We run reception desks in hotels, showrooms and trade halls, and want a life-size female humanoid service robot to welcome visitors there.
It will work among the public, indoors on level floors, with one trained attendant nearby.

1. It looks like a grown woman in a hostess uniform, 1.55 to 1.9 m tall: human face, long plait, white over black, blue accent lights. The face need not move.
2. It stands free on two feet, shifts its weight and takes slow, flat steps. It passes a doorway 800 mm wide.
3. It turns to a visitor, looks at least 80° to each side, nods at least 25° and waves.
4. It has five-fingered hands. Each holds 1 kg with the arm stretched out, the grip at least 550 mm from the shoulder.
5. It weighs no more than 65 kg.
6. It works two hours on its own battery, and no circuit exceeds 60 V DC. The attendant can change the battery with one hand tool.
7. A stop button can be reached from behind. When it is pressed, or power fails, no limb may sag or turn under its load.
8. It sees, hears and speaks.
9. However the body moves at the waist, no gap there exceeds 4 mm, so that no finger is caught.
10. Our workshop gantry lifts it by two M8 eye bolts to DIN 580.
11. We need 20 a year.

The maker is a small robotics firm with its own machining, printing, electronics and assembly. Outside suppliers offer sheet metal, castings, mouldings, forgings, rubber, gears, springs, finishing and circuit boards.

## Design

**What one leg has to carry**

I start with a hard but quiet moment: the robot stands on one foot with 1 kg in each hand. I budget 56 kg for the machine, of which I estimate 8.4 kg for each leg below the hip. The hip's roll axis lies 72 mm from the midplane and the feet 121 mm. The stance hip then holds 9.81 × (47.6 × 0.072 + 8.4 × 0.121) = 44 N m, and 45 N m with the payload. That sets the size of the leg drives.

The arm is the second case. Stretched forward, it puts three loads on the shoulder: 3.4 kg of upper arm at about 0.12 m, 1.2 kg of forearm and hand at about 0.46 m, and 1 kg at 0.626 m. Together they make 15.6 N m. These masses are estimates until parts are weighed.

**Two sizes of joint drive**

A planetary gearbox with 10 arc minutes of play would let the foot wander 870 × 0.0029 = 2.5 mm at hip pitch, and as much again at hip roll. I take strain wave reducers of 100 to 1, which have practically no play, and build them into my own joint modules.

One size won't do. The arm's reducer gives 16 N m, far below the hip's 45, and a Ø100 hip drive is too thick for a slim arm. So nine large modules, Ø100 × 84 mm and rated 47 N m, serve waist, hips and knees. Twelve small ones, Ø70 × 74 mm and rated 16 N m, serve shoulders, upper arms, elbows and ankles.

The large motor gives 1.25 N m. At two thirds efficiency that is 83 N m at the output, so the reducer is the limit and not the motor. The small one gives 27 N m. Spring-applied brakes of 1 and 0.3 N m hold 100 and 30 N m through the gears.

Each module is hollow, so cables can twist on the axis and needn't swing outside it. A crossed roller bearing takes the tilting load. The reducer's fixed ring is screwed to the motor housing, and so is the link, so the six slender tie screws carry no gear torque. A seal carrier keeps grease out of motor and brake.

**Hips, knees and waist**

Each hip has yaw, roll and pitch. The roll module lies behind the hip and the pitch module across it, so these two axes meet at one point; the yaw axis stands 40 mm further back. The yaw link carries the whole leg round the back of that point. Behind its head the flat leg is 24 mm deep where a plain 14 mm wall would also hold the screws; the depth makes it (24/14)³ = 5 times as stiff.

A waist that also bows would need a second Ø100 drive under the battery. The hips bend 70° and can make the bow, so the waist only turns.

In the standing pose the knee is 41 mm ahead of the ankle. On one leg its 47 N m holds the weight above it, about 53 kg with the payload, at a lever of 90 mm. That allows slow steps with a slightly bent knee, not brisk walking.

**Ankles without motors in the shoe**

The ankle lies only 58 mm above the floor. A large module there would leave 8 mm below it, and a small one would give just 16 N m. I put two small modules in the shin, one above the other, with 50 mm cranks and push rods down to the heel. Turning together they pitch the foot; turning apart they roll it.

The levers on the foot are 65 mm back and 20 mm aside. Allowing a twentieth for angles, the pair gives 39 N m in pitch and 12 N m in roll. With 58 kg on one foot, the centre of pressure can move 68 mm lengthwise or 21 mm sideways on rated torque.

The long rod is 6 mm stainless and 261 mm between balls. It buckles at about 1,780 N, against 37 / 0.05 = 740 N at peak torque with the crank level, and about 1,000 N near the ends of travel, where the crank's lever shrinks to some 36 mm. Four force sensors under each foot plate find the centre of pressure. Each takes 1,000 N, more than the whole robot weighs.

**Wrists, neck and hands**

Small modules would be too bulky here. A bought hollow actuator of Ø48 mm turns forearm or neck. Beyond it a small cardan is tilted by two linear actuators of 90 N, whose balls lie 17 mm off the axes: 2 × 90 × 0.017 = 3 N m. An estimated 1.4 kg head, tilted 30°, needs about 1 N m. The same yoke and cross serve wrists and neck.

Six worm servos in each hand move four fingers and a thumb. A steel link makes each fingertip curl with its knuckle, which saves five more motors a hand.

**Metal inside, nylon outside**

Load-bearing shells would save a frame, but nylon is some forty times less stiff than aluminium. I let an inner metal skeleton carry everything down to the wrists; only palms, fingers and the skull are load-bearing nylon. Plates and links of the limbs are milled from 7075, the forearm spines, the torso's sides and the shoulder beam from 6061. Housings are turned.

At 20 robots a year, moulds for so many different covers make no sense. They are sintered in PA12, mostly 2.5 mm thick, and painted. Posts and tabs grow straight out of the walls to the frame. Lights are printed in resin and nearly all bonded from inside. The face is a silicone sleeve stretched over a printed skull; a visor covers the eyes, so they need no mechanism. Rubber flaps close the groin, because the thigh must push them aside.

**Power and wiring**

A 48 V, 10 Ah battery slides in from the back on rails. One chain of 48 V and CAN runs down each limb from module to module, through the hollow shafts. The hip roll is passed outside in a long bow, the ankle in a free loop, and the wrist close beside its cross. Each limb has its own fuse.

Two contactors in series feed the drives, and the stop button opens both coils. A brake chopper catches energy fed back by the motors. Camera and microphone sit in the collar, the loudspeaker in the back.

**Building and servicing it**

Modules are built and tested on the bench. The waist module goes onto the pelvis plate first, while its screws can be reached from below. Legs, pelvis covers and torso cage follow, then electronics, torso shells and battery, arms, and last the head. The knee discs and elbow rings are held by adhesive tape, so they peel off the screws. Eye bolts replace two nylon plugs in the shoulders.

**Check against the brief**

1. Looks and height: met, about 1,700 mm.
2. Standing and steps: not shown on one leg. While both arms are held alike, the hip roll needs 45 of its 47 N m, on estimated masses. As a foot lifts after a sway of 100 mm, that leg still slants outward; its middle trails by 50 mm and adds 9.81 × 8.4 × 0.05 = 4 N m; the sum of 49 N m exceeds the rating. Before release the hip roll needs a stronger reducer, or proof that so short a load may draw on its 110 N m peak; balance is to be tested. Doorway: missed walking straight ahead, as about 600 mm with the arms held 6° out to clear the hips grows to 800 mm when the body sways 121 − 21 = 100 mm to each side to bring its weight over one foot. It must go through in side steps, still to be tested; with the arms hanging it is under 400 mm deep.
3. Head: met, 90° to each side and 30° of nod. The controller bars full nod together with full sideways tilt. The arm has the axes to wave.
4. Payload: the grip lies 626 mm out, which is met. The shoulder needs 15.6 of its 16 N m, so the load is to be tested; if the weighed parts bring the sum above 16, it needs a larger reducer. The load takes 9.81 × 0.116 = 1.1 of the wrist's 3 N m and, even at the tips of straight fingers, where the links raise the lever from 90 to about 120 mm, 9.81 × 0.12 = 1.2 of the four fingers' 2.4 N m.
5. Mass: met by the 56 kg estimate; to be weighed.
6. Two hours allow 240 W on average. Twenty-one released brakes take 105 W and the computer 30 W, so running time is to be tested. Voltage: met, 54.6 V full and under 57 V when braking. Battery change: met, it comes out after six M3 screws and a plug.
7. Stop button: met, it sits on the upper back, 1,335 mm above the floor. Holding: missed at the forearm twist and the neck yaw, which have no brake and may turn under an off-centre load. The model still has these three actuators without a brake; before release they must give way to ones with a spring-applied brake; the added weight and current count against the shoulder's last 0.4 N m and the running time. Large and small modules are braked, and the lead screws lock themselves; whether the finger worms hold is to be tested. A stop in mid-step can still topple the robot. Before any robot walks among visitors, the controller must keep the centre of gravity over whichever feet bear, and step so slowly that the robot stays up wherever the brakes lock it; that pace has to be worked out, then tested in slack slings with stops throughout the step.
8. Seeing, hearing, speaking: met.
9. Waist gap: met, 2 mm between two flat decks at every angle.
10. Lifting: met, two M8 sockets with 275 N each, where an eye bolt to DIN 580 may carry about 1,370 N in straight pull. The slings need a spreader bar, as the head is wider than the 192 mm between the sockets.
11. Volume: 20 a year suits these processes.

Some limits stay open. The hip roll has nothing in reserve for standing on one leg, as point 2 shows. Pitch and roll of an ankle share their motors, so they can't both give full torque. Some extreme combinations at hips, ankles and wrists make pieces meet, and the controller must avoid them. The wrist's lead screws have no slip clutch, so a hard handshake can damage them; actuators with a clutch that slips above their 90 N must replace them before the robot meets visitors.

design.py (build123d, millimetres) builds the pieces and their assembly, and ends with product, the parts list, where each made piece names the folder of its shop programs. Its other words: bodies: what moves as one, the first standing still; joins: how the copies of a body hold; joints: a tree, each at 0 in the pose drawn; loops: pins that close a linkage; couples: gears, screws, belts and cables; cables: drawn only; order: each copy with the way it comes from, and how far; show: about six seconds of the product at work; bends: pressed aside as the other moves; yearly: how many are made in a year; spec: the ratings, loads, sizes and flows of such a product; drives: what moves each axis; tools: tool points with their payload; balances: it walks, flies, swims or balances. Part 1 of 5:

FILE: design.py
"""Life-size hostess humanoid: 30 body axes and two five-fingered hands under printed shells.

The robot faces -y, and +x is its left. Limb pieces are drawn for the left side, each about the joint that carries it.
"""

import math
from bisect import bisect
from contextlib import contextmanager
from functools import cache, partial
from itertools import accumulate
from types import SimpleNamespace as Sizes

from build123d import *


# ---------------------------------------------------------------- fits and screws
SLIP = 0.04  # a pilot or a bonded seat is this much under its bore
PIN_BOND = 0.03  # a dowel pin is set with retaining compound in a hole this much wider
DOWEL_GRIP, SLIDE = 0.01, 0.02  # a dowel is pressed into a hole this much narrower; it or a bearing ring slides in one this much wider
TIGHT = 0.02  # a pressed seat is this much over its bore
BEARING_GRIP, COVER_GRIP, NYLON_GRIP = 0.01, 0.08, 0.08  # the same for a bearing ring, a thin-walled cover, and a grooved pin in nylon
BREAK = 0.4  # lead-in chamfer on turned edges
LEAD_IN = 0.3  # the same on milled bores
CLEAR = {2: 2.4, 2.5: 2.9, 3: 3.4, 4: 4.5, 5: 5.5, 6: 6.6}  # clearance holes
HEAD = {2: 3.8, 2.5: 4.5, 3: 5.5, 4: 7, 5: 8.5, 6: 10}  # ISO 4762 heads, as high as the thread is wide
COUNTERBORE = {2: 4.4, 2.5: 5, 3: 6, 4: 7.5, 5: 9, 6: 11}
KEY = {2: 1.5, 2.5: 2, 3: 2.5, 4: 3, 5: 4, 6: 5}
PITCH = {2: 0.4, 2.5: 0.45, 3: 0.5, 4: 0.7, 5: 0.8, 6: 1, 8: 1.25}
UP = (Align.CENTER, Align.CENTER, Align.MIN)
DOWN = (Align.CENTER, Align.CENTER, Align.MAX)
X, Y, Z = Vector(1, 0, 0), Vector(0, 1, 0), Vector(0, 0, 1)

# ---------------------------------------------------------------- joint modules
# The output face lies on z = 0 and looks up; sizes ending in _at are depths under it.
PILOT_H = 2  # the output's pilot
CAP_AT = 1
SPIGOT = 2  # the gear housing reaches this far into the bearing cap
CLAMP_GAP = 0.2  # stays open between the two, so that the tie screws press on the output bearing's split ring
RING_NIP = 0.03  # the output's journal is faced this much short for its inner ring's measured width, so that the flexspline's screws clamp the ring and hardly dish the boss
SPLINE_PILOT = 1.5  # the circular spline stands this far out of the motor housing, and centres the gear housing
SPLINE_BOLT, SPLINE_THREAD = 3, 10
CARRIER_T, CARRIER_RELIEF = 1.7, 0.5  # the seal carrier lies under the circular spline, and is relieved behind the wave generator
PRELOAD = 0.24  # the wave washer stands this much higher than its seat
BRAKE_H = 8.5
BOARD_GAP = 2.5  # room for the parts on the driver board
BOARD_T = 1.6
COVER_T = 1.5
SOCKET, SOCKET_SUNK = (14, 5.6, 8), 2.8  # width, height and length; its face lies this far in the housing
PLUG_HEAD, PLUG_LIFT = (14, 7, 6.4), 0.2  # the bus runs through the plug's head, which stands just off the housing
DISC_HUB, DISC_PLATE, DISC_RIM = 2, 0.5, 8  # the rotor's code disc: its hub's length, its thickness, and its reach past the cable tube
MAGNET_T = 3  # the output's magnet ring
BOLTS = range(0, 360, 60)  # angles of the output's and the housing's threads
TIES = range(30, 360, 60)  # tie screws
OUTPUT_DOWEL, HOUSING_DOWEL = 90, 270  # they clock the links, so that a joint's zero holds; the socket lies at 90
CUP_BOLTS = range(0, 360, 45)
BOARD_BOLTS = (90, 210, 330)
MOTOR_LEADS, BRAKE_LEADS = 150, 30  # angles of their pads on the driver board


def module_sizes(**given):
    m = Sizes(**given)
    m.bearing_end = m.flange_t + m.bearing[2]
    m.tie_at = CAP_AT + m.tie
    m.case_at = m.spline_at + SPLINE_PILOT
    m.spline_end = m.spline_at + m.spline_w
    m.spline_spots = circle_of(m.spline_pcd, [(k + 0.5) * 360 / m.spline_bolts for k in range(m.spline_bolts)])
    m.pocket_at = m.spline_end + CARRIER_T
    m.stack_at = m.spline_end + m.overhang + 2
    m.stack_end = m.stack_at + m.stack
    m.wall_at = m.stack_end + m.overhang + 0.5
    m.tail_at = m.wall_at + 1
    m.brake_at = m.tail_at + m.tail[3]
    m.cover_at = m.brake_at + BRAKE_H
    m.board_at = m.cover_at + BOARD_GAP
    m.leads_d = m.brake_d + m.phases + 0.6
    m.socket_at = m.brake_at + 3
    m.nose_at = m.bearing_end - 1 - m.nose[3]
    return m


def circle_of(diameter, angles):
    return [(diameter / 2 * math.cos(math.radians(a)), diameter / 2 * math.sin(math.radians(a))) for a in angles]


SMALL = module_sizes(  # shoulders, upper arms, elbows and ankles
    name="Small", od=70, length=74, dome=4, cover_d=54, pcd=62, bolt=3, dowel=(3, 8), tie=2.5, tie_pcd=65, tie_length=30,
    flange_d=40, flange_t=7, pilot_d=24, out_pcd=34, seal=(40, 50, 4), bearing=(30, 55, 10), rollers=42,
    frame=17, teeth_d=43.2, spline_d=60, spline_pcd=54, spline_bolts=8, spline_length=14, spline_at=25.5, spline_w=5,  # short-cup component set, size 17
    boss_d=36, boss_t=3, cup_pcd=25, cup_bolt=3, cup_length=10, input_seal=(15, 21, 3),
    stator_d=48, gap_d=34, rotor_bore=26, stack=14, overhang=4, rim=1.2, phases=2.4, feed=1.6,
    nose=("6800", 10, 19, 5), tail=("6801", 12, 21, 5), washer=(18.6, 15.3, 0.3, 1), hub_d=12, bore=8, tube=(7, 0.5),
    brake_d=40, board_d=49, board_pcd=34, board_bolt=2, board_length=16,
    motor_nm=0.4, brake_nm=0.3, rated=16, peak=37, grams=dict(outer=71, inner=49, spline=45, cup=25, wave=40, stator=105, rotor=47, brake=55, disc=5, hub=3, washer=0.2))
LARGE = module_sizes(  # waist, hips and knees
    name="Large", od=100, length=84, dome=6, cover_d=76, pcd=90, bolt=5, dowel=(4, 10), tie=4, tie_pcd=92.5, tie_length=35,
    flange_d=65, flange_t=9, pilot_d=40, out_pcd=57, seal=(65, 75, 6), bearing=(50, 80, 13), rollers=65,
    frame=25, teeth_d=63.5, spline_d=85, spline_pcd=75, spline_bolts=12, spline_length=16, spline_at=30.5, spline_w=7,  # short-cup component set, size 25
    boss_d=56, boss_t=4, cup_pcd=41, cup_bolt=4, cup_length=12, input_seal=(25, 32, 4),
    stator_d=70, gap_d=51, rotor_bore=40, stack=18, overhang=3, rim=2, phases=4, feed=2.2,
    nose=("6804", 20, 32, 7), tail=("6804", 20, 32, 7), washer=(31.6, 26.4, 0.4, 1.6), hub_d=22, bore=16, tube=(15, 0.5),
    brake_d=56, board_d=70, board_pcd=49, board_bolt=2.5, board_length=16,
    motor_nm=1.25, brake_nm=1, rated=47, peak=110, grams=dict(outer=157, inner=113, spline=125, cup=70, wave=110, stator=255, rotor=95, brake=110, disc=9, hub=6, washer=0.75))
RATIO = 100  # rated and peak are the reducers' catalogue figures; at two thirds efficiency the motors give over 1.6 times rated


def broken(steps, size=BREAK):
    """The half section (radius, z) of a turned piece from its corners (diameter, depth), with each outside corner chamfered."""
    corners = [Vector(d / 2, -depth) for d, depth in steps]
    sense = sum(a.cross(b).Z for a, b in zip(corners, corners[1:] + corners[:1]))
    section = []
    for before, corner, after in zip(corners[-1:] + corners, corners, corners[1:] + corners[:1]):
        back, on = before - corner, after - corner
        cut = min(size, 0.3 * back.length, 0.3 * on.length)
        outside = on.cross(back).Z * sense > 0 and on.get_angle(back) < 160 and cut > 0.12 and corner.X > 0
        section += [corner + back.normalized() * cut, corner + on.normalized() * cut] if outside else [corner]
    return [(p.X, p.Y) for p in section]


def turn(steps, size=BREAK):
    """Adds the turned body through these corners to the piece being built."""
    outline = Face(Wire.make_polygon([(r, 0, z) for r, z in broken(steps, size)]))
    revolve(outline, Axis.Z)


def ring(outside, bore, top, bottom):
    return [(bore, top), (outside, top), (outside, bottom), (bore, bottom)]


def drill(spots, diameter, top, bottom):
    """Holes along z between two depths."""
    with Locations(*[(x, y, -top) for x, y in spots]):
        Cylinder(diameter / 2, bottom - top, align=DOWN, mode=Mode.SUBTRACT)


def bearing_cap_steps(m):
    end, seat, nose = m.bearing_end + SPIGOT - CLAMP_GAP, m.bearing[1] - BEARING_GRIP, m.tie_pcd - COUNTERBORE[m.tie]
    return [(m.seal[1], CAP_AT), (nose, CAP_AT), (nose, m.tie_at), (m.od, m.tie_at), (m.od, end), (seat, end), (seat, m.flange_t), (m.seal[1], m.flange_t)]


def bearing_cap(m):
    with BuildPart() as cap:
        turn(bearing_cap_steps(m))
        drill(circle_of(m.tie_pcd, TIES), CLEAR[m.tie], m.tie_at, m.bearing_end + SPIGOT)
    return cap.part


def gear_housing_steps(m):
    face, room, spigot, heads = m.bearing_end + SPIGOT, m.teeth_d + 5.8, m.bearing[1] - SLIP, m.spline_at - SPLINE_BOLT - 0.3
    return [(room, m.bearing_end), (spigot, m.bearing_end), (spigot, face), (m.od, face), (m.od, m.case_at), (m.spline_d, m.case_at), (m.spline_d, heads), (room, heads)]


def gear_housing(m):
    with BuildPart() as housing:
        turn(gear_housing_steps(m))
        drill(circle_of(m.tie_pcd, TIES), CLEAR[m.tie], m.bearing_end + SPIGOT, m.case_at)
    return housing.part


def motor_housing_steps(m):
    relief, seat, lip, room, bore = m.stator_d - 2 * m.rim + 0.8, m.tail[2] + SLIDE, m.tail[2] - 3, m.cover_d - 2, m.stator_d + SLIP
    return [(m.spline_d, m.case_at), (m.od, m.case_at), (m.od, m.length), (m.cover_d, m.length), (m.cover_d, m.cover_at), (room, m.cover_at), (room, m.brake_at), (seat, m.brake_at),
            (seat, m.tail_at), (lip, m.tail_at), (lip, m.wall_at), (relief, m.wall_at), (relief, m.stack_end), (bore, m.stack_end), (bore, m.pocket_at), (m.spline_d, m.pocket_at)]


def motor_housing(m):
    """The circular spline is screwed to it and so is the link, so the tie screws carry none of the reducer's torque."""
    with BuildPart() as housing:
        turn(motor_housing_steps(m))
        drill(circle_of(m.tie_pcd, TIES), m.tie, m.case_at, m.tie_at + m.tie_length + m.tie)
        drill(m.spline_spots, SPLINE_BOLT, m.pocket_at, m.pocket_at + SPLINE_THREAD)
        drill(circle_of(m.pcd, BOLTS), m.bolt, m.length - 3.5 * m.bolt, m.length)
        drill(circle_of(m.pcd, [HOUSING_DOWEL]), m.dowel[0] - DOWEL_GRIP, m.length - m.dowel[1] / 2 - 1, m.length)
        drill(circle_of(m.board_pcd, BOARD_BOLTS), m.board_bolt, m.wall_at, m.brake_at)
        drill(circle_of(m.leads_d, [MOTOR_LEADS]), m.phases + 0.2, m.wall_at, m.brake_at)  # way of the motor's leads
        with BuildSketch(Plane.XZ.shift_origin((0, 0, -m.socket_at))) as slot:
            SlotOverall(*SOCKET[:2])
        extrude(slot.sketch, -m.od / 2, mode=Mode.SUBTRACT)
    return housing.part


def seal_carrier_steps(m):
    _, seat, width = m.input_seal
    face, rim, room = m.spline_end + CARRIER_RELIEF, m.spline_d - SLIP, m.teeth_d + 2
    return [(seat, face), (room, face), (room, m.spline_end), (rim, m.spline_end), (rim, m.pocket_at), (seat + 8, m.pocket_at), (seat + 8, face + width), (seat, face + width)]


def seal_carrier(m):
    """Parts the greased reducer from motor, brake and encoder; it is laid on flange sealant."""
    with BuildPart() as carrier:
        turn(seal_carrier_steps(m))
        drill(m.spline_spots, CLEAR[SPLINE_BOLT], m.spline_end, m.pocket_at)
    return carrier.part


def end_cover_steps(m):
    top, inside, hole = m.length + m.dome, m.cover_d - 3, m.tube[0] + 1
    return [(inside, m.cover_at), (m.cover_d + COVER_GRIP, m.cover_at), (m.cover_d + COVER_GRIP, m.length - 1), (m.cover_d - SLIP, m.length), (m.cover_d - SLIP, top),
            (hole, top), (hole, top - COVER_T), (inside, top - COVER_T)]


def end_cover(m):
    with BuildPart() as cover:
        turn(end_cover_steps(m))
    return cover.part


def output_flange_steps(m):
    end, pilot, hole = m.bearing_end - 1 - RING_NIP, m.pilot_d - SLIP, m.tube[0] + SLIP
    floor, journal, seat = m.nose_at - m.washer[3], m.bearing[0] + BEARING_GRIP, m.nose[2] + SLIDE  # the nose bearing floats on its wave washer
    return [(hole, -PILOT_H), (pilot, -PILOT_H), (pilot, 0), (m.flange_d, 0), (m.flange_d, m.flange_t), (journal, m.flange_t), (journal, end),
            (seat, end), (seat, floor), (hole, floor)]


def output_flange(m):
    end = m.bearing_end - 1
    with BuildPart() as flange:
        turn(output_flange_steps(m))
        drill(circle_of(m.out_pcd, BOLTS), m.bolt, 0, m.flange_t)
        drill(circle_of(m.out_pcd, [OUTPUT_DOWEL]), m.dowel[0] - DOWEL_GRIP, 0, m.dowel[1] / 2 + 1)
        drill(circle_of(m.cup_pcd, CUP_BOLTS), m.cup_bolt, end - 3 * m.cup_bolt, end)
    return flange.part


def rotor_shaft_steps(m):
    """Wave generator, rotor, brake hub and code disc are bonded on with retaining compound."""
    end, nose, tail, journal, collar = m.bearing_end - 1, m.nose[1] + BEARING_GRIP, m.tail[1] + BEARING_GRIP, m.input_seal[0], m.rotor_bore + 3
    wave, seat, brake, disc = (d - SLIP for d in (m.hub_d, m.rotor_bore, m.tail[1] - 1, m.tail[1] - 2))
    return [(m.bore, m.nose_at), (nose, m.nose_at), (nose, end), (wave, end), (wave, m.spline_end), (journal, m.spline_end), (journal, m.stack_at), (seat, m.stack_at), (seat, m.stack_end),
            (collar, m.stack_end), (collar, m.stack_end + 2), (m.tail[1] + 2.5, m.stack_end + 2), (m.tail[1] + 2.5, m.tail_at), (tail, m.tail_at), (tail, m.brake_at + 0.2),
            (brake, m.brake_at + 0.2), (brake, m.cover_at - DISC_HUB), (disc, m.cover_at - DISC_HUB), (disc, m.cover_at), (m.bore, m.cover_at)]


def rotor_shaft(m):
    with BuildPart() as shaft:
        turn(rotor_shaft_steps(m))
    return shaft.part


def cable_tube(m):
    """Lines the spinning bore, and brings the output's angle back to the driver board."""
    with BuildPart() as tube:
        turn(ring(m.tube[0], m.tube[0] - 2 * m.tube[1], -PILOT_H, m.board_at + MAGNET_T), 0)
    return tube.part


def driver_board(m):
    with BuildPart() as board:
        Cylinder(m.board_d / 2, BOARD_T, align=UP)
        Hole(m.tube[0] / 2 + 3)
        with Locations(*circle_of(m.board_pcd, BOARD_BOLTS)):
            Hole(m.board_bolt / 2 + 0.1)
    return board.part


def plain_ring(outside, bore, top, bottom, size=0.2):
    with BuildPart() as part:
        turn(ring(outside, bore, top, bottom), size)
    return part.part


def race(bore, outside, width, circle, outer, roller):
    """One ring of a rolling bearing on z = 0; the rolling elements are drawn as a ridge on the inner ring."""
    side, top = (circle + 1.6, circle + roller + 0.1) if outer else (circle - 1.6, circle + roller)
    flank = roller / 2 + 0.8 + (-0.75 if outer else 0.8)
    back = outside if outer else bore
    with BuildPart() as part:
        turn([(back, 0), (side, 0), (side, flank / 2 - width / 2), (top, -width / 2), (side, -flank / 2 - width / 2), (side, -width), (back, -width)], 0)
    return part.part


def crossed_roller(m, outer):
    return race(*m.bearing, m.rollers, outer, 5)


def ball_bearing(bearing, outer):
    """The balls, which keep the rings in line, are drawn as a ridge on the outer ring."""
    _, bore, outside, width = bearing
    split, back, ridge = bore + (outside - bore) / 3 + 0.1 * outer, outside if outer else bore, width / 10
    with BuildPart() as part:
        turn([(back, 0), (split, 0), (split, ridge - width / 2), (split - 2 * ridge, -width / 2), (split, -ridge - width / 2), (split, -width), (back, -width)], 0)
    return part.part


def lip_seal(shaft, outside, width):
    back = min(1.2, (outside - shaft) / 8)
    with BuildPart() as seal:
        turn([(shaft + 1, 0), (outside, 0), (outside, width), (outside - 2 * back, width), (outside - 2 * back, back), (shaft + 2.6, back), (shaft + 1.6, width - 1), (shaft, width - 1.4)], 0)
    return seal.part


def wave_washer(m):
    """Lies on z = 0."""
    outside, bore, t, fitted = m.washer
    rise, pitch = fitted + PRELOAD - t, (outside + bore) / 4
    wave = Edge.make_spline([Vector(k * pitch / 8, -outside, rise * (1 + math.cos(k * math.pi / 4)) / 2) for k in range(-12, 13)])
    with BuildPart() as washer:
        add(Solid.extrude(Face.extrude(wave, Z * t), Y * (2 * outside)))
        Cylinder(outside / 2, 4 * fitted, mode=Mode.INTERSECT)
        Cylinder(bore / 2, 4 * fitted, mode=Mode.SUBTRACT)
    return washer.part


def circular_spline(m):
    with BuildPart() as spline:
        turn(ring(m.spline_d - SLIP, m.teeth_d + 0.1, m.spline_at, m.spline_end))
        drill(m.spline_spots, CLEAR[SPLINE_BOLT], m.spline_at, m.spline_end)
    return spline.part


def flexspline(m):
    top, bore, outside, wall = m.bearing_end, m.nose[2] + 0.5, m.teeth_d - 0.3, 0.6
    with BuildPart() as cup:
        turn([(bore, top - 1), (m.bearing[0] - SLIP, top - 1), (m.bearing[0] - SLIP, top), (m.boss_d, top), (m.boss_d, top + 1), (outside, top + 1), (outside, m.spline_end),
              (outside - 2 * wall, m.spline_end), (outside - 2 * wall, top + 1 + wall), (m.boss_d, top + 1 + wall), (m.boss_d, top + m.boss_t), (bore, top + m.boss_t)], 0)
        drill(circle_of(m.cup_pcd, CUP_BOLTS), CLEAR[m.cup_bolt], top - 1, top + m.boss_t)
    return cup.part


def wave_generator(m):
    outside, top = m.teeth_d - 1.7, m.spline_at + 0.5
    with BuildPart() as plug:
        turn([(m.hub_d, top), (outside, top), (outside, m.spline_end), (outside - 3, m.spline_end), (outside - 3, m.spline_end - 2), (outside - 8, m.spline_end - 2),
              (outside - 8, m.spline_end), (m.hub_d, m.spline_end)], 0)
    return plug.part


def stator(m):
    coil, inside = m.stator_d - 2 * m.rim, m.gap_d + 1
    with BuildPart() as part:
        turn([(inside, m.stack_at - m.overhang), (coil, m.stack_at - m.overhang), (coil, m.stack_at), (m.stator_d, m.stack_at), (m.stator_d, m.stack_end), (coil, m.stack_end),
              (coil, m.stack_end + m.overhang), (inside, m.stack_end + m.overhang), (inside, m.stack_end), (m.gap_d, m.stack_end), (m.gap_d, m.stack_at), (inside, m.stack_at)], 0)
    return part.part


def rotor(m):
    return plain_ring(m.gap_d - 1.2, m.rotor_bore, m.stack_at, m.stack_end)


def brake_body(m):
    """Friction plate, armature and coil, with three posts that carry the driver board."""
    disc, spots = m.board_pcd - 5, circle_of(m.board_pcd, BOARD_BOLTS)
    with BuildPart() as brake:
        turn([(m.tail[2] - 2.5, m.brake_at), (m.brake_d, m.brake_at), (m.brake_d, m.cover_at), (m.tail[1] + 7, m.cover_at), (m.tail[1] + 7, m.brake_at + 3.1),
              (disc, m.brake_at + 3.1), (disc, m.brake_at + 0.9), (m.tail[2] - 2.5, m.brake_at + 0.9)], 0)
        with Locations(*[(x, y, -m.cover_at) for x, y in spots]):
            Cylinder(m.board_bolt, BOARD_GAP, align=DOWN)
        drill(spots, m.board_bolt + 0.2, m.brake_at, m.board_at)
    return brake.part


def brake_hub(m):
    """Square, with its corners turned off."""
    square, top, end = m.tail[1] + 3, m.brake_at + 0.2, m.cover_at - DISC_HUB - 0.5
    with BuildPart() as hub:
        turn(ring(m.tail[1] + 6, m.tail[1] - 1, top, end), 0.2)
        Box(square, square, 2 * m.length, mode=Mode.INTERSECT)
    return hub.part


def brake_disc(m):
    """Floats along its square hub, and finds its own place between plate and armature."""
    square = m.tail[1] + 3 + SLIP
    with BuildPart() as disc:
        turn(ring(m.board_pcd - 6, 0, m.brake_at + 1, m.brake_at + 3), 0)
        Box(square, square, 2 * m.length, mode=Mode.SUBTRACT)
    return disc.part


def code_disc(m):
    """Read by a reflective sensor on the driver board, so it has no field that would disturb the reading of the output's magnet ring."""
    bore, hub, rim, face = m.tail[1] - 2, m.tail[1] + 5, m.tube[0] + 2 * DISC_RIM, m.cover_at + 0.3
    with BuildPart() as disc:
        turn([(bore, m.cover_at - DISC_HUB), (hub, m.cover_at - DISC_HUB), (hub, face), (rim, face), (rim, face + DISC_PLATE), (bore, face + DISC_PLATE)], 0)
    return disc.part


def output_encoder_ring(m):
    return plain_ring(m.tube[0] + 5, m.tube[0] + SLIP, m.board_at, m.board_at + MAGNET_T)


def cable_bush(m):
    """Lines the end cover's hole; its collar lies inside."""
    top, hole = m.length + m.dome, m.tube[0] + 1
    with BuildPart() as bush:
        turn([(hole - 1.6, top), (hole - SLIP, top), (hole - SLIP, top - COVER_T), (hole + 2, top - COVER_T), (hole + 2, top - COVER_T - 1), (hole - 1.6, top - COVER_T - 1)], 0.2)
    return bush.part


def make_bus_socket():
    """Keyed socket for 48 V and CAN; its face lies on z = 0."""
    width, height, length = SOCKET
    with BuildPart() as socket:
        with BuildSketch() as shell:
            SlotOverall(width - 0.1, height - 0.1)
        extrude(shell.sketch, -length)
        with BuildSketch() as mouth:
            SlotOverall(width - 1.4, height - 1.4)
            with Locations((2.5, 0)):
                Rectangle(0.8, height, mode=Mode.SUBTRACT)  # the wall between the power and the signal contacts
        extrude(mouth.sketch, -3, mode=Mode.SUBTRACT)
    return socket.part


def make_bus_plug():
    """Its crimp contacts pass the drives' bores, and click into it afterwards. The incoming and the outgoing cores share a crimp, so only the module's own current passes its socket."""
    (width, height, _), neck = SOCKET, SOCKET_SUNK + PLUG_LIFT
    with BuildPart() as plug:
        with BuildSketch() as nose:
            SlotOverall(width - 1.5, height - 1.5)
            with Locations((2.5, 0)):
                Rectangle(0.9, height, mode=Mode.SUBTRACT)
        extrude(nose.sketch, -2.9)
        with BuildSketch() as shank:
            SlotOverall(width - 0.4, height - 0.4)
        extrude(shank.sketch, neck)
        with Locations((0, 0, neck)):
            Box(*PLUG_HEAD, align=UP)
        chamfer(plug.edges().group_by(Axis.Z)[-1].filter_by(Axis.X), 1)
    return plug.part


def make_shoulder_screw(d, length, thread, thread_length, head_d, head_h, key):
    """Its shoulder stops on z = 0."""
    with BuildPart() as screw:
        turn([(0, -length - head_h), (head_d, -length - head_h), (head_d, -length), (d - SLIDE, -length), (d - SLIDE, 0), (thread, 0), (thread, thread_length), (0, thread_length)], 0.2)
        with BuildSketch(Plane.XY.offset(length + head_h)):
            RegularPolygon(key / 2, 6, major_radius=False)
        extrude(amount=-0.6 * head_h, mode=Mode.SUBTRACT)
    return screw.part


def make_screw(d, length):
    """ISO 4762."""
    with BuildPart() as screw:
        Cylinder(d / 2, length, align=DOWN)
        Cylinder(HEAD[d] / 2, d, align=UP)
        with BuildSketch(Plane.XY.offset(d)):
            RegularPolygon(KEY[d] / 2, 6, major_radius=False)
        extrude(amount=-0.55 * d, mode=Mode.SUBTRACT)
    return screw.part


def make_small_bearing_cap():
    return bearing_cap(SMALL)


def make_large_bearing_cap():
    return bearing_cap(LARGE)


def make_small_gear_housing():
    return gear_housing(SMALL)


def make_large_gear_housing():
    return gear_housing(LARGE)


def make_small_motor_housing():
    return motor_housing(SMALL)


def make_large_motor_housing():
    return motor_housing(LARGE)


def make_small_seal_carrier():
    return seal_carrier(SMALL)


def make_large_seal_carrier():
    return seal_carrier(LARGE)


def make_small_end_cover():
    return end_cover(SMALL)


def make_large_end_cover():
    return end_cover(LARGE)


def make_small_output_flange():
    return output_flange(SMALL)


def make_large_output_flange():
    return output_flange(LARGE)


def make_small_rotor_shaft():
    return rotor_shaft(SMALL)


def make_large_rotor_shaft():
    return rotor_shaft(LARGE)


def make_small_cable_tube():
    return cable_tube(SMALL)


def make_large_cable_tube():
    return cable_tube(LARGE)


def make_small_driver_board():
    return driver_board(SMALL)


def make_large_driver_board():
    return driver_board(LARGE)


# ---------------------------------------------------------------- skeleton
WAIST_Z = 1045  # output face of the waist module, on the pelvis plate
PELVIS_T = 12
HIP_X, HIP_YAW_Y = 72, 35  # the yaw axis; the roll axis crosses it
HIP_Y, HIP_Z = -5, 870
THIGH, THIGH_LEAN = 378, 8.5
KNEE_X = 84  # output face of the knee module, on the inner side
ANKLE_Y, ANKLE_Z = -20, 58
SHOULDER_X, SHOULDER_Y, SHOULDER_Z = 216, 5, 1328
UPPER_ARM, FOREARM = 235, 275
ELBOW_AHEAD = 10  # the elbow axis lies in front of the arm's, so that the arm folds
NECK_Y = 10

# ---------------------------------------------------------------- frame
HIP_WALL, ARM_WALL = 14, 6  # of the angle sections
HIP_BEAM, HIP_NECK, HIP_HEAD, HIP_GRIP = 24, 28, 12, 12  # the hip link's flat leg: its depth, its half width, how far behind the yaw axis it begins; what its screws hold
HIP_ROOT, HIP_CORNER, HIP_BLEND = 4, 12, 6  # fillet in its corner, chamfer outside, and fillets at its neck
HUB_T, PITCH_PLATE_T, PITCH_PLATE_X = 12, 12, -14  # the pitch plate stands on the roll hub, inside its axis
RIB, RIB_X, RIB_Y = (12, 26, 22), -35, 37  # its two ribs stand on the hub too: thickness, length and height, and the place of their screws
HUB_SCREWS, HUB_DOWELS, DOWEL = ((PITCH_PLATE_X, 34), (PITCH_PLATE_X, -34), (RIB_X, RIB_Y), (RIB_X, -RIB_Y)), (-17, 17), (6, 16)
PLATE_T = 8
LARGE_HUB, LARGE_RING, SMALL_HUB, SMALL_RING = 36, 52, 24, 36  # radii round an output and round a housing
ROLL_FACE_Y = 60
THIGH_HUB_T, THIGH_HALF, THIGH_RAIL = 11, 44, 9
THIGH_WINDOWS, PLUG_BAY = ((-58, -132), (-146, -226), (-240, -310)), 10
THIGH_FRONT_FIX, THIGH_BACK_FIX, KNEE_FIX = (-139, -233), (-120, -270), (136, 164)
ANKLE_MOTOR_Y, LOW_MOTOR_Z, HIGH_MOTOR_Z = -22, 215, 300
CRANK, CRANK_T = 50, 7
HEEL_BACK, HEEL_DOWN = 65, 18  # the rods' balls on the foot, from the ankle
WEB_T, WEB_LEAN, WEB_LENGTH, WEB_SCREWS, WEB_FIX = 14, 17, 158, (120, 146), (14, 88)
BRACE_T, BRACE_Y, BRACE_Z, BRACE_H, BRACE_SCREWS, BRACE_FIX, BRACE_HOLE = 10, -62, 390, 102, (-42, -14, 14, 42), (16, -28), 14  # it reaches up to just under the knee's housing
KNEE_HUB_T, KNEE_HUB_END = 12, 53  # the inner shin plate is thicker round the knee, and so far down
KNEE_WAY, KNEE_WAY_BACK, WAY_D = 54, 30, 7  # the cores that cross a joint pass its links in such holes; at the knee so far from the axis, on the shin so many degrees behind
ANKLE_CROSS, BUSH_D, BUSH_L, ANKLE_ARM = (32, 24, 16), 10, 8, 9.6
ANKLE_PIN = (8, 10, 6, 11, 13, 5.5, 4)  # shoulder screw ISO 7379: shoulder, its length, thread, its length, head, its height, key
PLAY = 0.2  # at each side of a cross, and under the heads of its screws
BRACKET_T, BRACKET_SCREWS = 24, (-34, 10, 36)
SOLE_T, SENSOR_T, SENSOR_D = 6, 1, 20
SENSORS = ((-25, -128), (25, -128), (-15, 60), (15, 60))  # the foot plate stands on them
FOOT_UNIT, FOOT_UNIT_Y = (30, 20, 8), -70
SHOE_FIX = ((-20, -58), (20, -58), (-22, -2), (22, -2))
BALL_W, BALL_D, ROD_END, ROD_THREAD, ROD_D, JAM_NUT_T = 16, 12.7, 30, 9, 6, 3
PELVIS_FRONT_FIX, PELVIS_SIDE_FIX = (75, -50), ((100, -18), (22, 82))
TORSO_HALF, TORSO_DEEP, TORSO_H, TORSO_TOP = 76, 55, 229, 38
TORSO_SCREWS, BEAM_SCREWS = (-42, 0, 42), (-26, 26)
CHEST_FIX, BACK_FIX, HATCH_FIX, TRAY_FIX = ((-42, 68), (-42, 122)), (20, 170), (98,), (50, 146)  # on the torso side, from its foot
BATTERY, BATTERY_Y, BATTERY_Z, BATTERY_EAR = (134, 84, 126), 32, 33, (76, 2, 12)  # it slides in from the back on two rails, until its ears lie on the torso's sides
RAIL, RAIL_FIX = (108, 10, 6), 42
UNIT_FIX, UNIT_Z, LOW_UNIT_Z = ((-16, -30), (16, 30)), 92, 28  # converter and first contactor; under them, lying, brake chopper and second contactor
LOW_UNIT_FIX = [(-y, x) for x, y in UNIT_FIX]
IMU_AT, IMU_FIX = (0, 60), 14
STRAP_FIX, COLLAR_FIX = (98, 22), (34, 22)
LIFT_AT, LIFT_THREAD, LIFT_H, LIFT_FLATS = (96, -4), 8, 30, 13  # a socket for a DIN 580 eye bolt on each end of the shoulder beam
TRAY_T, TRAY_H, POWER_BOARD, POWER_FIX, COMPUTER_FIX = 2, 112, (130, 100), (60, 45), (30, 45)
TWIST_D, TWIST_L, TWIST_PCD, TWIST_PILOT, TWIST_BORE, WRIST_PCD, WRIST_PILOT = 48, 44, 38, 20, 8, 30, 14
YAW_FACE, FOREARM_FACE = 76, 50  # rear faces of the arm yaw and twist drives, from shoulder and elbow
ARM_FIX, PAD_FIX, CUFF_FIX, SLEEVE_FIX = (10, 24), (12, 17), (8, 26), (9, 20)  # on the angle links: to each side, from the corner
SHOULDER_WAY, ARM_WAY, ELBOW_WAY, FOREARM_WAY = 22, 33, 38, 13  # holes for the cores, from the corner
CROSS, CROSS_LONG, FORK_ARM, YOKE_H, YOKE_T, YOKE_D = 12, 16, 4.6, 18, 4, 44
CROSS_PIN, CROSS_BUSH = (4, 5, 3, 4, 6, 3, 2), (5.5, 4)  # shoulder screw, with sizes as at the ankle; its bush
BALL_AT, STUD, STUD_THREAD, PUSH_ROD = 17, 7, 4, 112  # the wrist's balls lie this far to each side and behind; stud height and thread; height of the upper balls
SPINE_T, SPINE_HALF, SPINE_SCREWS, SPINE_FIX, FLANGE_T = 10, 8, 15, (34, 150), 7
HEAD_SPINE, SKULL_FIX = 150, 15

HIP_YAW_Z = WAIST_Z - PELVIS_T - LARGE.length
HIP_OUT_X = HIP_X + PITCH_PLATE_X + PITCH_PLATE_T / 2 + LARGE.length
KNEE_Y = HIP_Y - THIGH * math.sin(math.radians(THIGH_LEAN))
KNEE_Z = HIP_Z - THIGH * math.cos(math.radians(THIGH_LEAN))
THIGH_T = KNEE_X + LARGE.length + PLATE_T - HIP_OUT_X
ANKLE_X = KNEE_X + SMALL.length / 2
FOOT_Z = SOLE_T + SENSOR_T
TORSO_Z = WAIST_Z + LARGE.length + PLATE_T
BEAM_Z = TORSO_Z + TORSO_H + PLATE_T
NECK_Z = BEAM_Z + TWIST_L + YOKE_H
SHOULDER_REACH = SHOULDER_X - TORSO_HALF - SMALL.length
ARM_HALF = SMALL.length / 2 + ARM_WALL
TWIST_FACE = FOREARM_FACE + TWIST_L
SPINE = FOREARM - TWIST_FACE - FLANGE_T
ROD_X = SMALL.length / 2 - BALL_W / 2
HEEL_X = BRACKET_T / 2 + BALL_W / 2
CORNER_BOLTS = range(45, 360, 90)


def seat(origin, z, x=None):
    """The place at origin whose z axis points along z."""
    return Plane(origin, x or (Y if abs(Vector(z).X) > 0.9 else X), z).location


THIGH_PLACE = seat((HIP_OUT_X, HIP_Y, HIP_Z), X) * Rot(0, 0, -THIGH_LEAN)
WEB_PLACE = Pos(ANKLE_X, ANKLE_Y, ANKLE_Z) * Rot(90 + WEB_LEAN, 0, 0) * Pos(0, 0, -WEB_T / 2)
BRACE_PLACE = Pos(ANKLE_X, BRACE_Y, BRACE_Z) * Rot(90, 0, 0) * Pos(0, 0, -BRACE_T / 2)


def belt(circles):
    """The face inside a belt laid anticlockwise round circles (x, y, r); it passes outside a negative one, and r = 0 is a corner."""
    runs = []
    for (x0, y0, r0), (x1, y1, r1) in zip(circles, circles[1:] + circles[:1]):
        turn_by = math.atan2(y1 - y0, x1 - x0) - math.acos((r0 - r1) / math.hypot(x1 - x0, y1 - y0))
        out = Vector(math.cos(turn_by), math.sin(turn_by))
        runs.append((Vector(x0, y0) + out * r0, Vector(x1, y1) + out * r1))
    edges = []
    for (start, end), (after, _) in zip(runs, runs[1:] + runs[:1]):
        edges.append(Edge.make_line(start, end))
        if (after - end).length > 1e-6:
            edges.append(Edge.make_tangent_arc(end, (end - start).normalized(), after))
    return Face(Wire(edges))


def paired(half):
    """An outline that is the same to both sides of x = 0, from its half at x >= 0."""
    return list(half) + [(-p[0], *p[1:]) for p in reversed(half) if p[0]]


def sides(*spots):
    return [(s * x, y) for x, y in spots for s in (1, -1)]


def corners(x, y):
    return sides((x, y), (x, -y))


def bores(place, spots, diameter, depth, sink=0, sink_depth=0):
    """Holes that enter the piece at the place's z = 0 and run against its z axis, with a counterbore if sink is given."""
    with Locations(*[place * Pos(x, y, 0) for x, y in spots]):
        Cylinder(diameter / 2, depth, align=DOWN, mode=Mode.SUBTRACT)
        if sink:
            Cylinder(sink / 2, sink_depth, align=DOWN, mode=Mode.SUBTRACT)


def screw_holes(place, spots, d, depth, sunk=True):
    bores(place, spots, CLEAR[d], depth, COUNTERBORE[d] * sunk, d)


def pilot_bore(place, d, t):
    """Goes through a wall, with a lead-in at each mouth."""
    wide = d + 2 * LEAD_IN
    section = [(0, 0), (wide, 0), (d, LEAD_IN), (d, t - LEAD_IN), (wide, t), (0, t)]
    revolve(place * Face(Wire.make_polygon([(across / 2, 0, -depth) for across, depth in section])), Axis(place), mode=Mode.SUBTRACT)


def dowel_holes(m, place, pcd, angles, t):
    bores(place, circle_of(pcd, angles), m.dowel[0] + SLIDE, t)


def output_face(m, place, t, sunk=True, dowels=(90,)):
    """Pilot bore, screw holes and dowel hole for a module's output; the place lies on the side of the screws' heads."""
    pilot_bore(place, m.pilot_d, t)
    screw_holes(place, circle_of(m.out_pcd, BOLTS), m.bolt, t, sunk)
    dowel_holes(m, place, m.out_pcd, dowels, t)


def housing_face(m, place, t, sunk=True, dowels=(90,), bolts=BOLTS):
    """A link that serves both sides has a dowel hole for each, where they differ."""
    pilot_bore(place, m.cover_d, t)
    screw_holes(place, circle_of(m.pcd, bolts), m.bolt, t, sunk)
    dowel_holes(m, place, m.pcd, dowels, t)


def edge_threads(spots, out, d, z):
    """Threads in the edge of a plate that faces out, at height z."""
    for x, y in spots:
        bores(seat((x, y, z), out), [(0, 0)], d, 3 * d + 1)


def slab(face, z0, z1, mode=Mode.ADD):
    extrude(Pos(0, 0, z0) * face, z1 - z0, dir=Z, mode=mode)


def window(x0, x1, y0, y1, r):
    return belt([(x1 - r, y0 + r, r), (x1 - r, y1 - r, r), (x0 + r, y1 - r, r), (x0 + r, y0 + r, r)])


def mirrored(part):
    with BuildPart() as other:
        add(mirror(part, Plane.YZ, mode=Mode.PRIVATE))
    return other.part


HIP_CLOCK, HIP_WAY, HIP_WAY_D = 30, (70, -28), 16  # the hip yaw housings are turned so that only one thread lies under the waist module, and that one stays empty


def make_pelvis_plate():
    top = Pos(0, 0, PELVIS_T)
    with BuildPart() as plate:
        slab(belt(paired([(*PELVIS_FRONT_FIX, 9), (*PELVIS_SIDE_FIX[0], 8), (HIP_X, HIP_YAW_Y, LARGE_RING - 1), (*PELVIS_SIDE_FIX[1], 8)])), 0, PELVIS_T)
        for s in (1, -1):
            housing_face(LARGE, top * Pos(s * HIP_X, HIP_YAW_Y) * Rot(0, 0, -s * HIP_CLOCK), PELVIS_T, bolts=[a for a in BOLTS if a != 270 - s * HIP_CLOCK])
        bores(top, sides(HIP_WAY), HIP_WAY_D, PELVIS_T)
        output_face(LARGE, Rot(180, 0, 0), PELVIS_T)
        bores(top, sides(PELVIS_FRONT_FIX, *PELVIS_SIDE_FIX), 3, PELVIS_T)
    return plate.part


def angle_leg(wall, neck, reach, radius, aside=0, blend=4):
    """One leg of an angle link, from the corner at y = 0 to a round head at y = -reach."""
    return belt([(neck, 0, 0), (-neck, 0, 0), (-neck - blend, -wall - 1, -blend), (aside, -reach, radius), (neck + blend, -wall - 1, -blend)])


UPRIGHT = Rot(90, 0, 0)  # from an angle's flat leg to its hanging one


def angle_body(wall, neck, flat, hanging):
    """An angle with its outer corner on the x axis: the flat leg runs to -y under z = 0, the hanging one to -z in front of y = 0."""
    slab(angle_leg(wall, neck, *flat), -wall, 0)
    extrude(UPRIGHT * angle_leg(wall, neck, *hanging), wall, dir=-Y)


def on_hanging(depth, aside=0):
    """A place on the outer face of an angle's hanging leg."""
    return seat((aside, 0, -depth), Y)


HIP_LINK = ROLL_FACE_Y + LARGE.length + HIP_WALL - HIP_YAW_Y


def hip_link_legs():
    return angle_leg(HIP_WALL + HIP_ROOT, HIP_NECK, HIP_LINK, LARGE_HUB, blend=HIP_BLEND), angle_leg(HIP_BEAM + HIP_ROOT, HIP_NECK, HIP_YAW_Z - HIP_Z, LARGE_RING, blend=HIP_BLEND)


def make_hip_yaw_link():
    """The whole leg hangs on it, so its flat leg is a deep beam that reaches down to the roll housing; its head is thinner, to clear the pitch module."""
    (flat, hanging), head, root = hip_link_legs(), Pos(0, -HIP_LINK), (-HIP_WALL - HIP_ROOT, -HIP_BEAM - HIP_ROOT, -HIP_ROOT)
    side = Plane((-HIP_NECK, 0, 0), Y, X)
    with BuildPart() as link:
        slab(flat, -HIP_BEAM, 0)
        slab(window(-60, 60, -HIP_LINK - 60, HIP_HEAD - HIP_LINK, 0), -HIP_BEAM, -HIP_WALL, Mode.SUBTRACT)
        extrude(UPRIGHT * hanging, HIP_WALL, dir=-Y)
        extrude(side * belt([(-HIP_WALL, -HIP_WALL, 0), (root[0] - 1, -HIP_BEAM, 0), root, (-HIP_WALL, root[1] - 1, 0)]), 2 * HIP_NECK, dir=X)
        extrude(side * belt([(0, 0, 0), (-HIP_CORNER, 0, 0), (0, -HIP_CORNER, 0)]), 2 * HIP_NECK, dir=X, mode=Mode.SUBTRACT)
        pilot_bore(head, LARGE.pilot_d, HIP_BEAM + 1)
        bores(head * Pos(0, 0, -HIP_BEAM) * Rot(180, 0, 0), circle_of(LARGE.out_pcd, BOLTS), CLEAR[LARGE.bolt], HIP_BEAM, COUNTERBORE[LARGE.bolt], HIP_BEAM - HIP_GRIP)
        dowel_holes(LARGE, head, LARGE.out_pcd, [270], HIP_WALL)
        housing_face(LARGE, on_hanging(HIP_YAW_Z - HIP_Z), HIP_WALL, dowels=(30, 150))
    return link.part


def make_hip_roll_hub():
    """Lies on the roll output with z = 0; the pitch plate and its ribs stand on it."""
    with BuildPart() as hub:
        slab(belt([(0, 0, LARGE_HUB), (PITCH_PLATE_X, RIB_Y - 1, 8), (RIB_X, RIB_Y, 7.5), (RIB_X, -RIB_Y, 7.5), (PITCH_PLATE_X, 1 - RIB_Y, 8)]), 0, HUB_T)
        bores(Rot(180, 0, 0), [(0, 0)], LARGE.pilot_d, PILOT_H + 0.5)
        screw_holes(Pos(0, 0, HUB_T) * Rot(0, 0, 30), circle_of(LARGE.out_pcd, BOLTS), LARGE.bolt, HUB_T)
        dowel_holes(LARGE, Pos(0, 0, HUB_T), LARGE.out_pcd, [180], HUB_T)
        bores(Rot(180, 0, 0), HUB_SCREWS, CLEAR[5], HUB_T, COUNTERBORE[5], 6)
        bores(Pos(0, 0, HUB_T), [(PITCH_PLATE_X, y) for y in HUB_DOWELS], DOWEL[0] + PIN_BOND, DOWEL[1] / 2 + 1)
    return hub.part


PITCH_PLATE_BACK = ROLL_FACE_Y - HUB_T - HIP_Y


def make_hip_pitch_plate():
    half = RIB_Y + RIB[0] / 2
    with BuildPart() as plate:
        slab(belt([(0, 0, LARGE_RING), (half - 1, PITCH_PLATE_BACK - 1, 1), (1 - half, PITCH_PLATE_BACK - 1, 1)]), 0, PITCH_PLATE_T)
        for s in (1, -1):
            slab(window(*sorted((s * half, s * (half - RIB[0]))), PITCH_PLATE_BACK - RIB[1], PITCH_PLATE_BACK, 1), PITCH_PLATE_T, PITCH_PLATE_T + RIB[2])
        housing_face(LARGE, Pos(0, 0, PITCH_PLATE_T), PITCH_PLATE_T)
        edge = seat((0, PITCH_PLATE_BACK, PITCH_PLATE_T / 2), Y)
        bores(edge, [(y, x - PITCH_PLATE_X) for x, y in HUB_SCREWS], 5, 14)
        bores(edge, [(x, 0) for x in HUB_DOWELS], DOWEL[0], DOWEL[1] / 2 + 1)
    return plate.part


def make_thigh_frame():
    """Hip output on z = 0 at the origin; the knee's housing lies under the thin end."""
    rail, seat_z = THIGH_HALF - THIGH_RAIL, THIGH_T - PLATE_T
    with BuildPart() as frame:
        slab(belt([(0, 0, LARGE_HUB), (10 - THIGH_HALF, -60, 10), (-THIGH_HALF - 10, 34 - THIGH, -10), (0, -THIGH, LARGE_RING), (THIGH_HALF + 10, 34 - THIGH, -10), (THIGH_HALF - 10, -60, 10)]), 0, THIGH_T)
        slab(window(-60, 60, -46, 60, 0), THIGH_HUB_T, THIGH_T, Mode.SUBTRACT)
        slab(window(-60, 60, -THIGH - 60, 60 - THIGH, 0), 0, seat_z, Mode.SUBTRACT)
        slab(window(-PLUG_BAY, PLUG_BAY, 50 - THIGH, THIGH_WINDOWS[-1][1] + 10, 0), 0, seat_z, Mode.SUBTRACT)  # the knee's plug is pulled into it
        for top, bottom in THIGH_WINDOWS:
            slab(window(-rail, rail, bottom, top, 12), 0, THIGH_T, Mode.SUBTRACT)
        output_face(LARGE, Pos(0, 0, THIGH_HUB_T), THIGH_HUB_T)
        housing_face(LARGE, Pos(0, -THIGH, THIGH_T), PLATE_T, dowels=(270,))
        bores(Pos(0, -THIGH, THIGH_T), [(0, KNEE_WAY)], WAY_D, PLATE_T)
        screw_holes(Rot(180, 0, 0), sides(*[(rail, -y) for y in THIGH_FRONT_FIX]), 3, THIGH_T)
        bores(Pos(0, -THIGH, THIGH_T), sides(*circle_of(LARGE.pcd, KNEE_FIX)), 3, PLATE_T)
        for s in (1, -1):
            for y in THIGH_BACK_FIX:
                bores(seat((s * THIGH_HALF, y, THIGH_T / 2), s * X), [(0, 0)], 3, THIGH_RAIL + 1)
    return frame.part


def shin_screws():
    """Where the web and the brace are screwed to the shin plates, as (y, z)."""
    spots = [(WEB_PLACE * Pos(0, v, WEB_T / 2)).position for v in WEB_SCREWS]
    return [(p.Y - KNEE_Y, p.Z - KNEE_Z) for p in spots] + [(BRACE_Y - KNEE_Y, BRACE_Z + v - KNEE_Z) for v in BRACE_SCREWS]


LOW_MOTOR = (ANKLE_MOTOR_Y - KNEE_Y, LOW_MOTOR_Z - KNEE_Z)
HIGH_MOTOR = (ANKLE_MOTOR_Y - KNEE_Y, HIGH_MOTOR_Z - KNEE_Z)


@cache
def make_left_inner_shin_plate():
    """About the knee axis, with +x to the back; the upper crank turns in its bay."""
    (bx, by), spots, hub = HIGH_MOTOR, shin_screws(), KNEE_HUB_T - PLATE_T
    with BuildPart() as plate:
        slab(belt([(0, 0, LARGE_HUB), (spots[2][0] - 13, spots[2][1], 11), (*spots[1], 9), (*spots[0], 9), (*LOW_MOTOR, SMALL_RING), (bx, by, -27), (bx - 8, by + 44, 8)]), -hub, PLATE_T)
        slab(window(-90, 90, -KNEE_Z, -KNEE_HUB_END, 0), -hub, 0, Mode.SUBTRACT)
        output_face(LARGE, Pos(0, 0, -hub) * Rot(180, 0, 0), KNEE_HUB_T)
        housing_face(SMALL, Pos(*LOW_MOTOR) * Rot(180, 0, 0), PLATE_T)
        screw_holes(Rot(180, 0, 0), [(x, -y) for x, y in spots], 5, PLATE_T)
        bores(Pos(0, 0, PLATE_T), circle_of(2 * KNEE_WAY, [KNEE_WAY_BACK - 90]), WAY_D, KNEE_HUB_T)
    return plate.part


@cache
def make_left_outer_shin_plate():
    (bx, by), spots, top = LOW_MOTOR, shin_screws(), Pos(0, 0, PLATE_T)
    with BuildPart() as plate:
        slab(belt([(*spots[-1], 9), (spots[2][0] - 13, spots[2][1], 11), (*spots[1], 9), (*spots[0], 9), (bx, by, -27), (*HIGH_MOTOR, SMALL_RING)]), 0, PLATE_T)
        housing_face(SMALL, top * Pos(*HIGH_MOTOR), PLATE_T)
        screw_holes(top, spots, 5, PLATE_T)
    return plate.part


def make_shin_web():
    """Joins the shin plates and forks round the ankle cross, whose centre is at x = y = 0."""
    gap, half = ANKLE_CROSS[0] / 2 + PLAY, SMALL.length / 2
    arm = gap + ANKLE_ARM
    with BuildPart() as web:
        slab(belt(paired([(gap - 6, 22, -6), (gap + 1, -8, 1), (arm - 2, -7, 2), (arm + 20, 34, -20), (half - 10, 108, 10), (half - 2, WEB_LENGTH - 2, 2)])), 0, WEB_T)
        slab(window(-12, 12, 42, 74, 7), 0, WEB_T, Mode.SUBTRACT)
        slab(window(-17, 17, 104, 144, 7), 0, WEB_T, Mode.SUBTRACT)
        bores(Pos(0, 0, WEB_T), sides(WEB_FIX), CLEAR[3], WEB_T)
        for s in (1, -1):
            bores(seat((s * arm, 0, WEB_T / 2), s * X), [(0, 0)], BUSH_D, ANKLE_ARM)
            edge_threads([(s * half, y) for y in WEB_SCREWS], s * X, 5, WEB_T / 2)
    return web.part


def make_shin_brace():
    half = SMALL.length / 2
    with BuildPart() as brace:
        slab(window(-half, half, -BRACE_H / 2, BRACE_H / 2, 2), 0, BRACE_T)
        bores(Pos(0, 0, BRACE_T), [(0, BRACE_FIX[1])], BRACE_HOLE, BRACE_T)
        bores(Pos(0, 0, BRACE_T), sides(BRACE_FIX), CLEAR[3], BRACE_T)
        for s in (1, -1):
            edge_threads([(s * half, y) for y in BRACE_SCREWS], s * X, 5, BRACE_T / 2)
    return brace.part


def make_ankle_crank():
    with BuildPart() as crank:
        slab(belt([(0, 0, SMALL_HUB - 1), (0, CRANK, 7)]), 0, CRANK_T)
        output_face(SMALL, Pos(0, 0, CRANK_T), CRANK_T)
        bores(Pos(0, 0, CRANK_T), [(0, CRANK)], 5.1, CRANK_T)
    return crank.part


def cross_block(size, thread):
    with BuildPart() as cross:
        slab(window(-size[0] / 2, size[0] / 2, -size[1] / 2, size[1] / 2, 2), -size[2] / 2, size[2] / 2)
        for out, length in ((X, size[0]), (Y, size[1])):
            bores(seat(out * (length / 2), out), [(0, 0)], thread, length)
    return cross.part


def make_ankle_cross():
    return cross_block(ANKLE_CROSS, ANKLE_PIN[2])


def make_wrist_cross():
    return cross_block((CROSS, CROSS_LONG, 8), CROSS_PIN[2])


BRACKET_FOOT = FOOT_Z + PLATE_T - ANKLE_Z

def make_foot_bracket():
    """Seen from the side, about the ankle, with +x to the heel."""
    gap, low = ANKLE_CROSS[1] / 2 + PLAY, BRACKET_FOOT
    lug = gap + ANKLE_ARM
    with BuildPart() as bracket:
        slab(belt([(-40, low + 2, 2), (HEEL_BACK + 5, low + 2, 2), (HEEL_BACK, -HEEL_DOWN, 7), (HEEL_BACK - 15, low + 22, -6), (lug + 6, low + 22, -6), (lug - 2, 6.5, 2), (gap + 1, 7.5, 1),
                   (gap - 6, -18, -6), (6 - gap, -18, -6), (-gap - 1, 7.5, 1), (2 - lug, 6.5, 2), (-lug - 8, low + 24, -8), (-38, low + 12, 4)]), 0, BRACKET_T)
        bores(Pos(0, 0, BRACKET_T), [(HEEL_BACK, -HEEL_DOWN)], 5, BRACKET_T)
        edge_threads([(x, low) for x in BRACKET_SCREWS], -Y, 4, BRACKET_T / 2)
        for s in (1, -1):
            bores(seat((s * lug, 0, BRACKET_T / 2), s * X), [(0, 0)], BUSH_D, ANKLE_ARM)
    return bracket.part


def make_foot_plate():
    """Under the ankle, with the toes to -y."""
    with BuildPart() as plate:
        slab(belt([(0, -116, 40), (0, 54, 27)]), 0, PLATE_T)
        slab(belt([(0, -132, 12), (0, -98, 12)]), 0, PLATE_T, Mode.SUBTRACT)
        screw_holes(Rot(180, 0, 0), [(0, -y) for y in BRACKET_SCREWS], 4, PLATE_T)
        bores(Pos(0, 0, PLATE_T), SHOE_FIX, 3, PLATE_T)
    return plate.part


def rod_ends(high):
    """The upper and lower ball of the left leg's long inner or short outer rod."""
    s = -1 if high else 1
    return Vector(ANKLE_X + s * ROD_X, ANKLE_MOTOR_Y + CRANK, HIGH_MOTOR_Z if high else LOW_MOTOR_Z), Vector(ANKLE_X + s * HEEL_X, ANKLE_Y + HEEL_BACK, ANKLE_Z - HEEL_DOWN)


def rod_length(high):
    upper, lower = rod_ends(high)
    return round((upper - lower).length - 2 * (ROD_END - ROD_THREAD))


def ankle_rod(high):
    with BuildPart() as rod:
        Cylinder(ROD_D / 2, rod_length(high), align=UP)
        chamfer(rod.edges().filter_by(GeomType.CIRCLE), 0.5)
    return rod.part


def make_long_ankle_rod():
    return ankle_rod(True)


def make_short_ankle_rod():
    return ankle_rod(False)


def make_rod_end_eye():
    """The ball's centre is the origin, its bore runs along x, the shank points down."""
    with BuildPart() as eye:
        Cylinder(9, 6.75, rotation=(0, 90, 0))
        with Locations((0, 0, -ROD_END)):
            Cylinder(5, ROD_END - 13, align=UP)
            with Locations((0, 0, ROD_END - 13)):
                Cone(5, 3, 5.5, align=UP)
        with BuildSketch(Plane.XY.offset(-ROD_END)):
            RegularPolygon(5.5, 6, major_radius=False)
        extrude(amount=5)
        bores(Pos(0, 0, -ROD_END) * Rot(180, 0, 0), [(0, 0)], ROD_D, ROD_THREAD + 3)
        Sphere(BALL_D / 2 + 0.04, rotation=(0, 90, 0), mode=Mode.SUBTRACT)
    return eye.part


def make_rod_end_ball():
    with BuildPart() as ball:
        Sphere(BALL_D / 2, rotation=(0, 90, 0))
        Cylinder(3.6, BALL_W, rotation=(0, 90, 0))
        Cylinder(2.52, BALL_W, rotation=(0, 90, 0), mode=Mode.SUBTRACT)
    return ball.part


def make_ankle_bush():
    return plain_ring(BUSH_D, ANKLE_PIN[0] + SLIDE, -BUSH_L, 0, 0)


def make_wrist_bush():
    return plain_ring(CROSS_BUSH[0], CROSS_PIN[0] + SLIDE, -CROSS_BUSH[1], 0, 0)


def make_sole_sensor():
    with BuildPart() as sensor:
        Cylinder(SENSOR_D / 2, SENSOR_T, align=UP)
    return sensor.part


def make_foot_amplifier():
    with BuildPart() as unit:
        slab(window(-FOOT_UNIT[0] / 2, FOOT_UNIT[0] / 2, -FOOT_UNIT[1] / 2, FOOT_UNIT[1] / 2, 2), 0, FOOT_UNIT[2])
    return unit.part


LEAD_FUSE = (14, 5, 4)


def make_lead_fuse():
    """In its adhesive-lined sleeve; the lead runs along x."""
    with BuildPart() as fuse:
        Box(*LEAD_FUSE, align=UP)
        fillet(fuse.edges().filter_by(Axis.X).group_by(Axis.Z)[-1], 1.5)
    return fuse.part


def make_pin(d, length):
    with BuildPart() as pin:
        Cylinder(d / 2, length, align=UP)
        chamfer(pin.edges().filter_by(GeomType.CIRCLE), d / 10)
    return pin.part


def make_nut():
    """ISO 7040 M5."""
    with BuildPart() as nut:
        with BuildSketch():
            RegularPolygon(4, 6, major_radius=False)
        extrude(amount=4.7)
        Cylinder(3.6, 6.2, align=UP)
        Hole(2.5)
    return nut.part


def make_jam_nut():
    """ISO 4035 M6."""
    with BuildPart() as nut:
        with BuildSketch():
            RegularPolygon(5, 6, major_radius=False)
            Circle(ROD_D / 2, mode=Mode.SUBTRACT)
        extrude(amount=JAM_NUT_T)
    return nut.part


INSERT_D, INSERT_L = 4, 4


def make_insert():
    return plain_ring(INSERT_D, 3, 0, INSERT_L, 0)


def make_torso_base():
    top, x = Pos(0, 0, PLATE_T), TORSO_HALF - PLATE_T / 2
    with BuildPart() as base:
        slab(window(-TORSO_HALF, TORSO_HALF, -54, 72, 4), 0, PLATE_T)
        housing_face(LARGE, top, PLATE_T)
        screw_holes(Rot(180, 0, 0), sides(*[(x, -SHOULDER_Y - y) for y in TORSO_SCREWS]), 4, PLATE_T, sunk=False)
        bores(top, sides((IMU_FIX, IMU_AT[1])), 3, PLATE_T)
    return base.part


def make_torso_side():
    """Stands on y = 0; z = 0 is its inner face."""
    top, shoulder = Pos(0, 0, PLATE_T), SHOULDER_Z - TORSO_Z
    with BuildPart() as side:
        slab(belt(paired([(TORSO_DEEP - 1, 1, 1), (TORSO_DEEP - 10, shoulder - 10, 10), (TORSO_TOP - 4, TORSO_H - 4, 4)])), 0, PLATE_T)
        housing_face(SMALL, Pos(0, shoulder) * Rot(180, 0, 0), PLATE_T, dowels=(270,))
        slab(window(-24, 24, 18, 40, 8), 0, PLATE_T, Mode.SUBTRACT)
        slab(window(-32, 32, UNIT_Z - 21, UNIT_Z + 21, 8), 0, PLATE_T, Mode.SUBTRACT)
        bores(top, sides(*CHEST_FIX, (RAIL_FIX, BATTERY_Z - RAIL[1] / 2)), 3, PLATE_T)
        bores(top, [(x, UNIT_Z + y) for x, y in UNIT_FIX] + [(x, LOW_UNIT_Z + y) for x, y in LOW_UNIT_FIX], 3, PLATE_T)
        edge_threads([(x, 0) for x in TORSO_SCREWS], -Y, 4, PLATE_T / 2)
        edge_threads([(x, TORSO_H) for x in BEAM_SCREWS], Y, 4, PLATE_T / 2)
        for s in (1, -1):
            edge_threads([(s * TORSO_DEEP, y) for y in BACK_FIX + HATCH_FIX + TRAY_FIX], s * X, 3, PLATE_T / 2)
    return side.part


def make_battery_rail():
    with BuildPart() as rail:
        slab(window(-RAIL[0] / 2, RAIL[0] / 2, -RAIL[1] / 2, RAIL[1] / 2, 3), 0, RAIL[2])
        screw_holes(Pos(0, 0, RAIL[2]), sides((RAIL_FIX, 0)), 3, RAIL[2])
    return rail.part


def make_lifting_socket():
    with BuildPart() as socket:
        with BuildSketch():
            RegularPolygon(LIFT_FLATS / 2, 6, major_radius=False)
        extrude(amount=LIFT_H)
        Cylinder(LIFT_THREAD / 2, PLATE_T, align=DOWN)
        bores(Pos(0, 0, LIFT_H), [(0, 0)], LIFT_THREAD, 2 * LIFT_THREAD)
    return socket.part


def make_shoulder_beam():
    top, x = Pos(0, 0, PLATE_T), TORSO_HALF - PLATE_T / 2
    with BuildPart() as beam:
        slab(belt(paired([(x, SHOULDER_Y - 28, 8), (*LIFT_AT, 11), (*STRAP_FIX, 8), (x, SHOULDER_Y + 32, 8)])), 0, PLATE_T)
        pilot_bore(top * Pos(0, NECK_Y), TWIST_PILOT, PLATE_T)
        screw_holes(Pos(0, NECK_Y) * Rot(180, 0, 0), circle_of(TWIST_PCD, CORNER_BOLTS), 3, PLATE_T, sunk=False)
        screw_holes(top, sides(*[(x, SHOULDER_Y + y) for y in BEAM_SCREWS]), 4, PLATE_T)
        bores(top, sides(STRAP_FIX, COLLAR_FIX), 3, PLATE_T)
        bores(top, sides(LIFT_AT), LIFT_THREAD, PLATE_T)
        bores(top, sides((40, -12)), 16, PLATE_T)
    return beam.part


def make_electronics_tray():
    x, rise = TORSO_HALF - PLATE_T / 2, (TRAY_FIX[1] - TRAY_FIX[0]) / 2
    with BuildPart() as tray:
        slab(window(0.5 - TORSO_HALF, TORSO_HALF - 0.5, -TRAY_H / 2, TRAY_H / 2, 4), 0, TRAY_T)
        bores(Pos(0, 0, TRAY_T), corners(x, rise) + corners(*POWER_FIX) + corners(*COMPUTER_FIX), CLEAR[3], TRAY_T)
        slab(window(-34, 34, -24, 24, 8), 0, TRAY_T, Mode.SUBTRACT)
    return tray.part
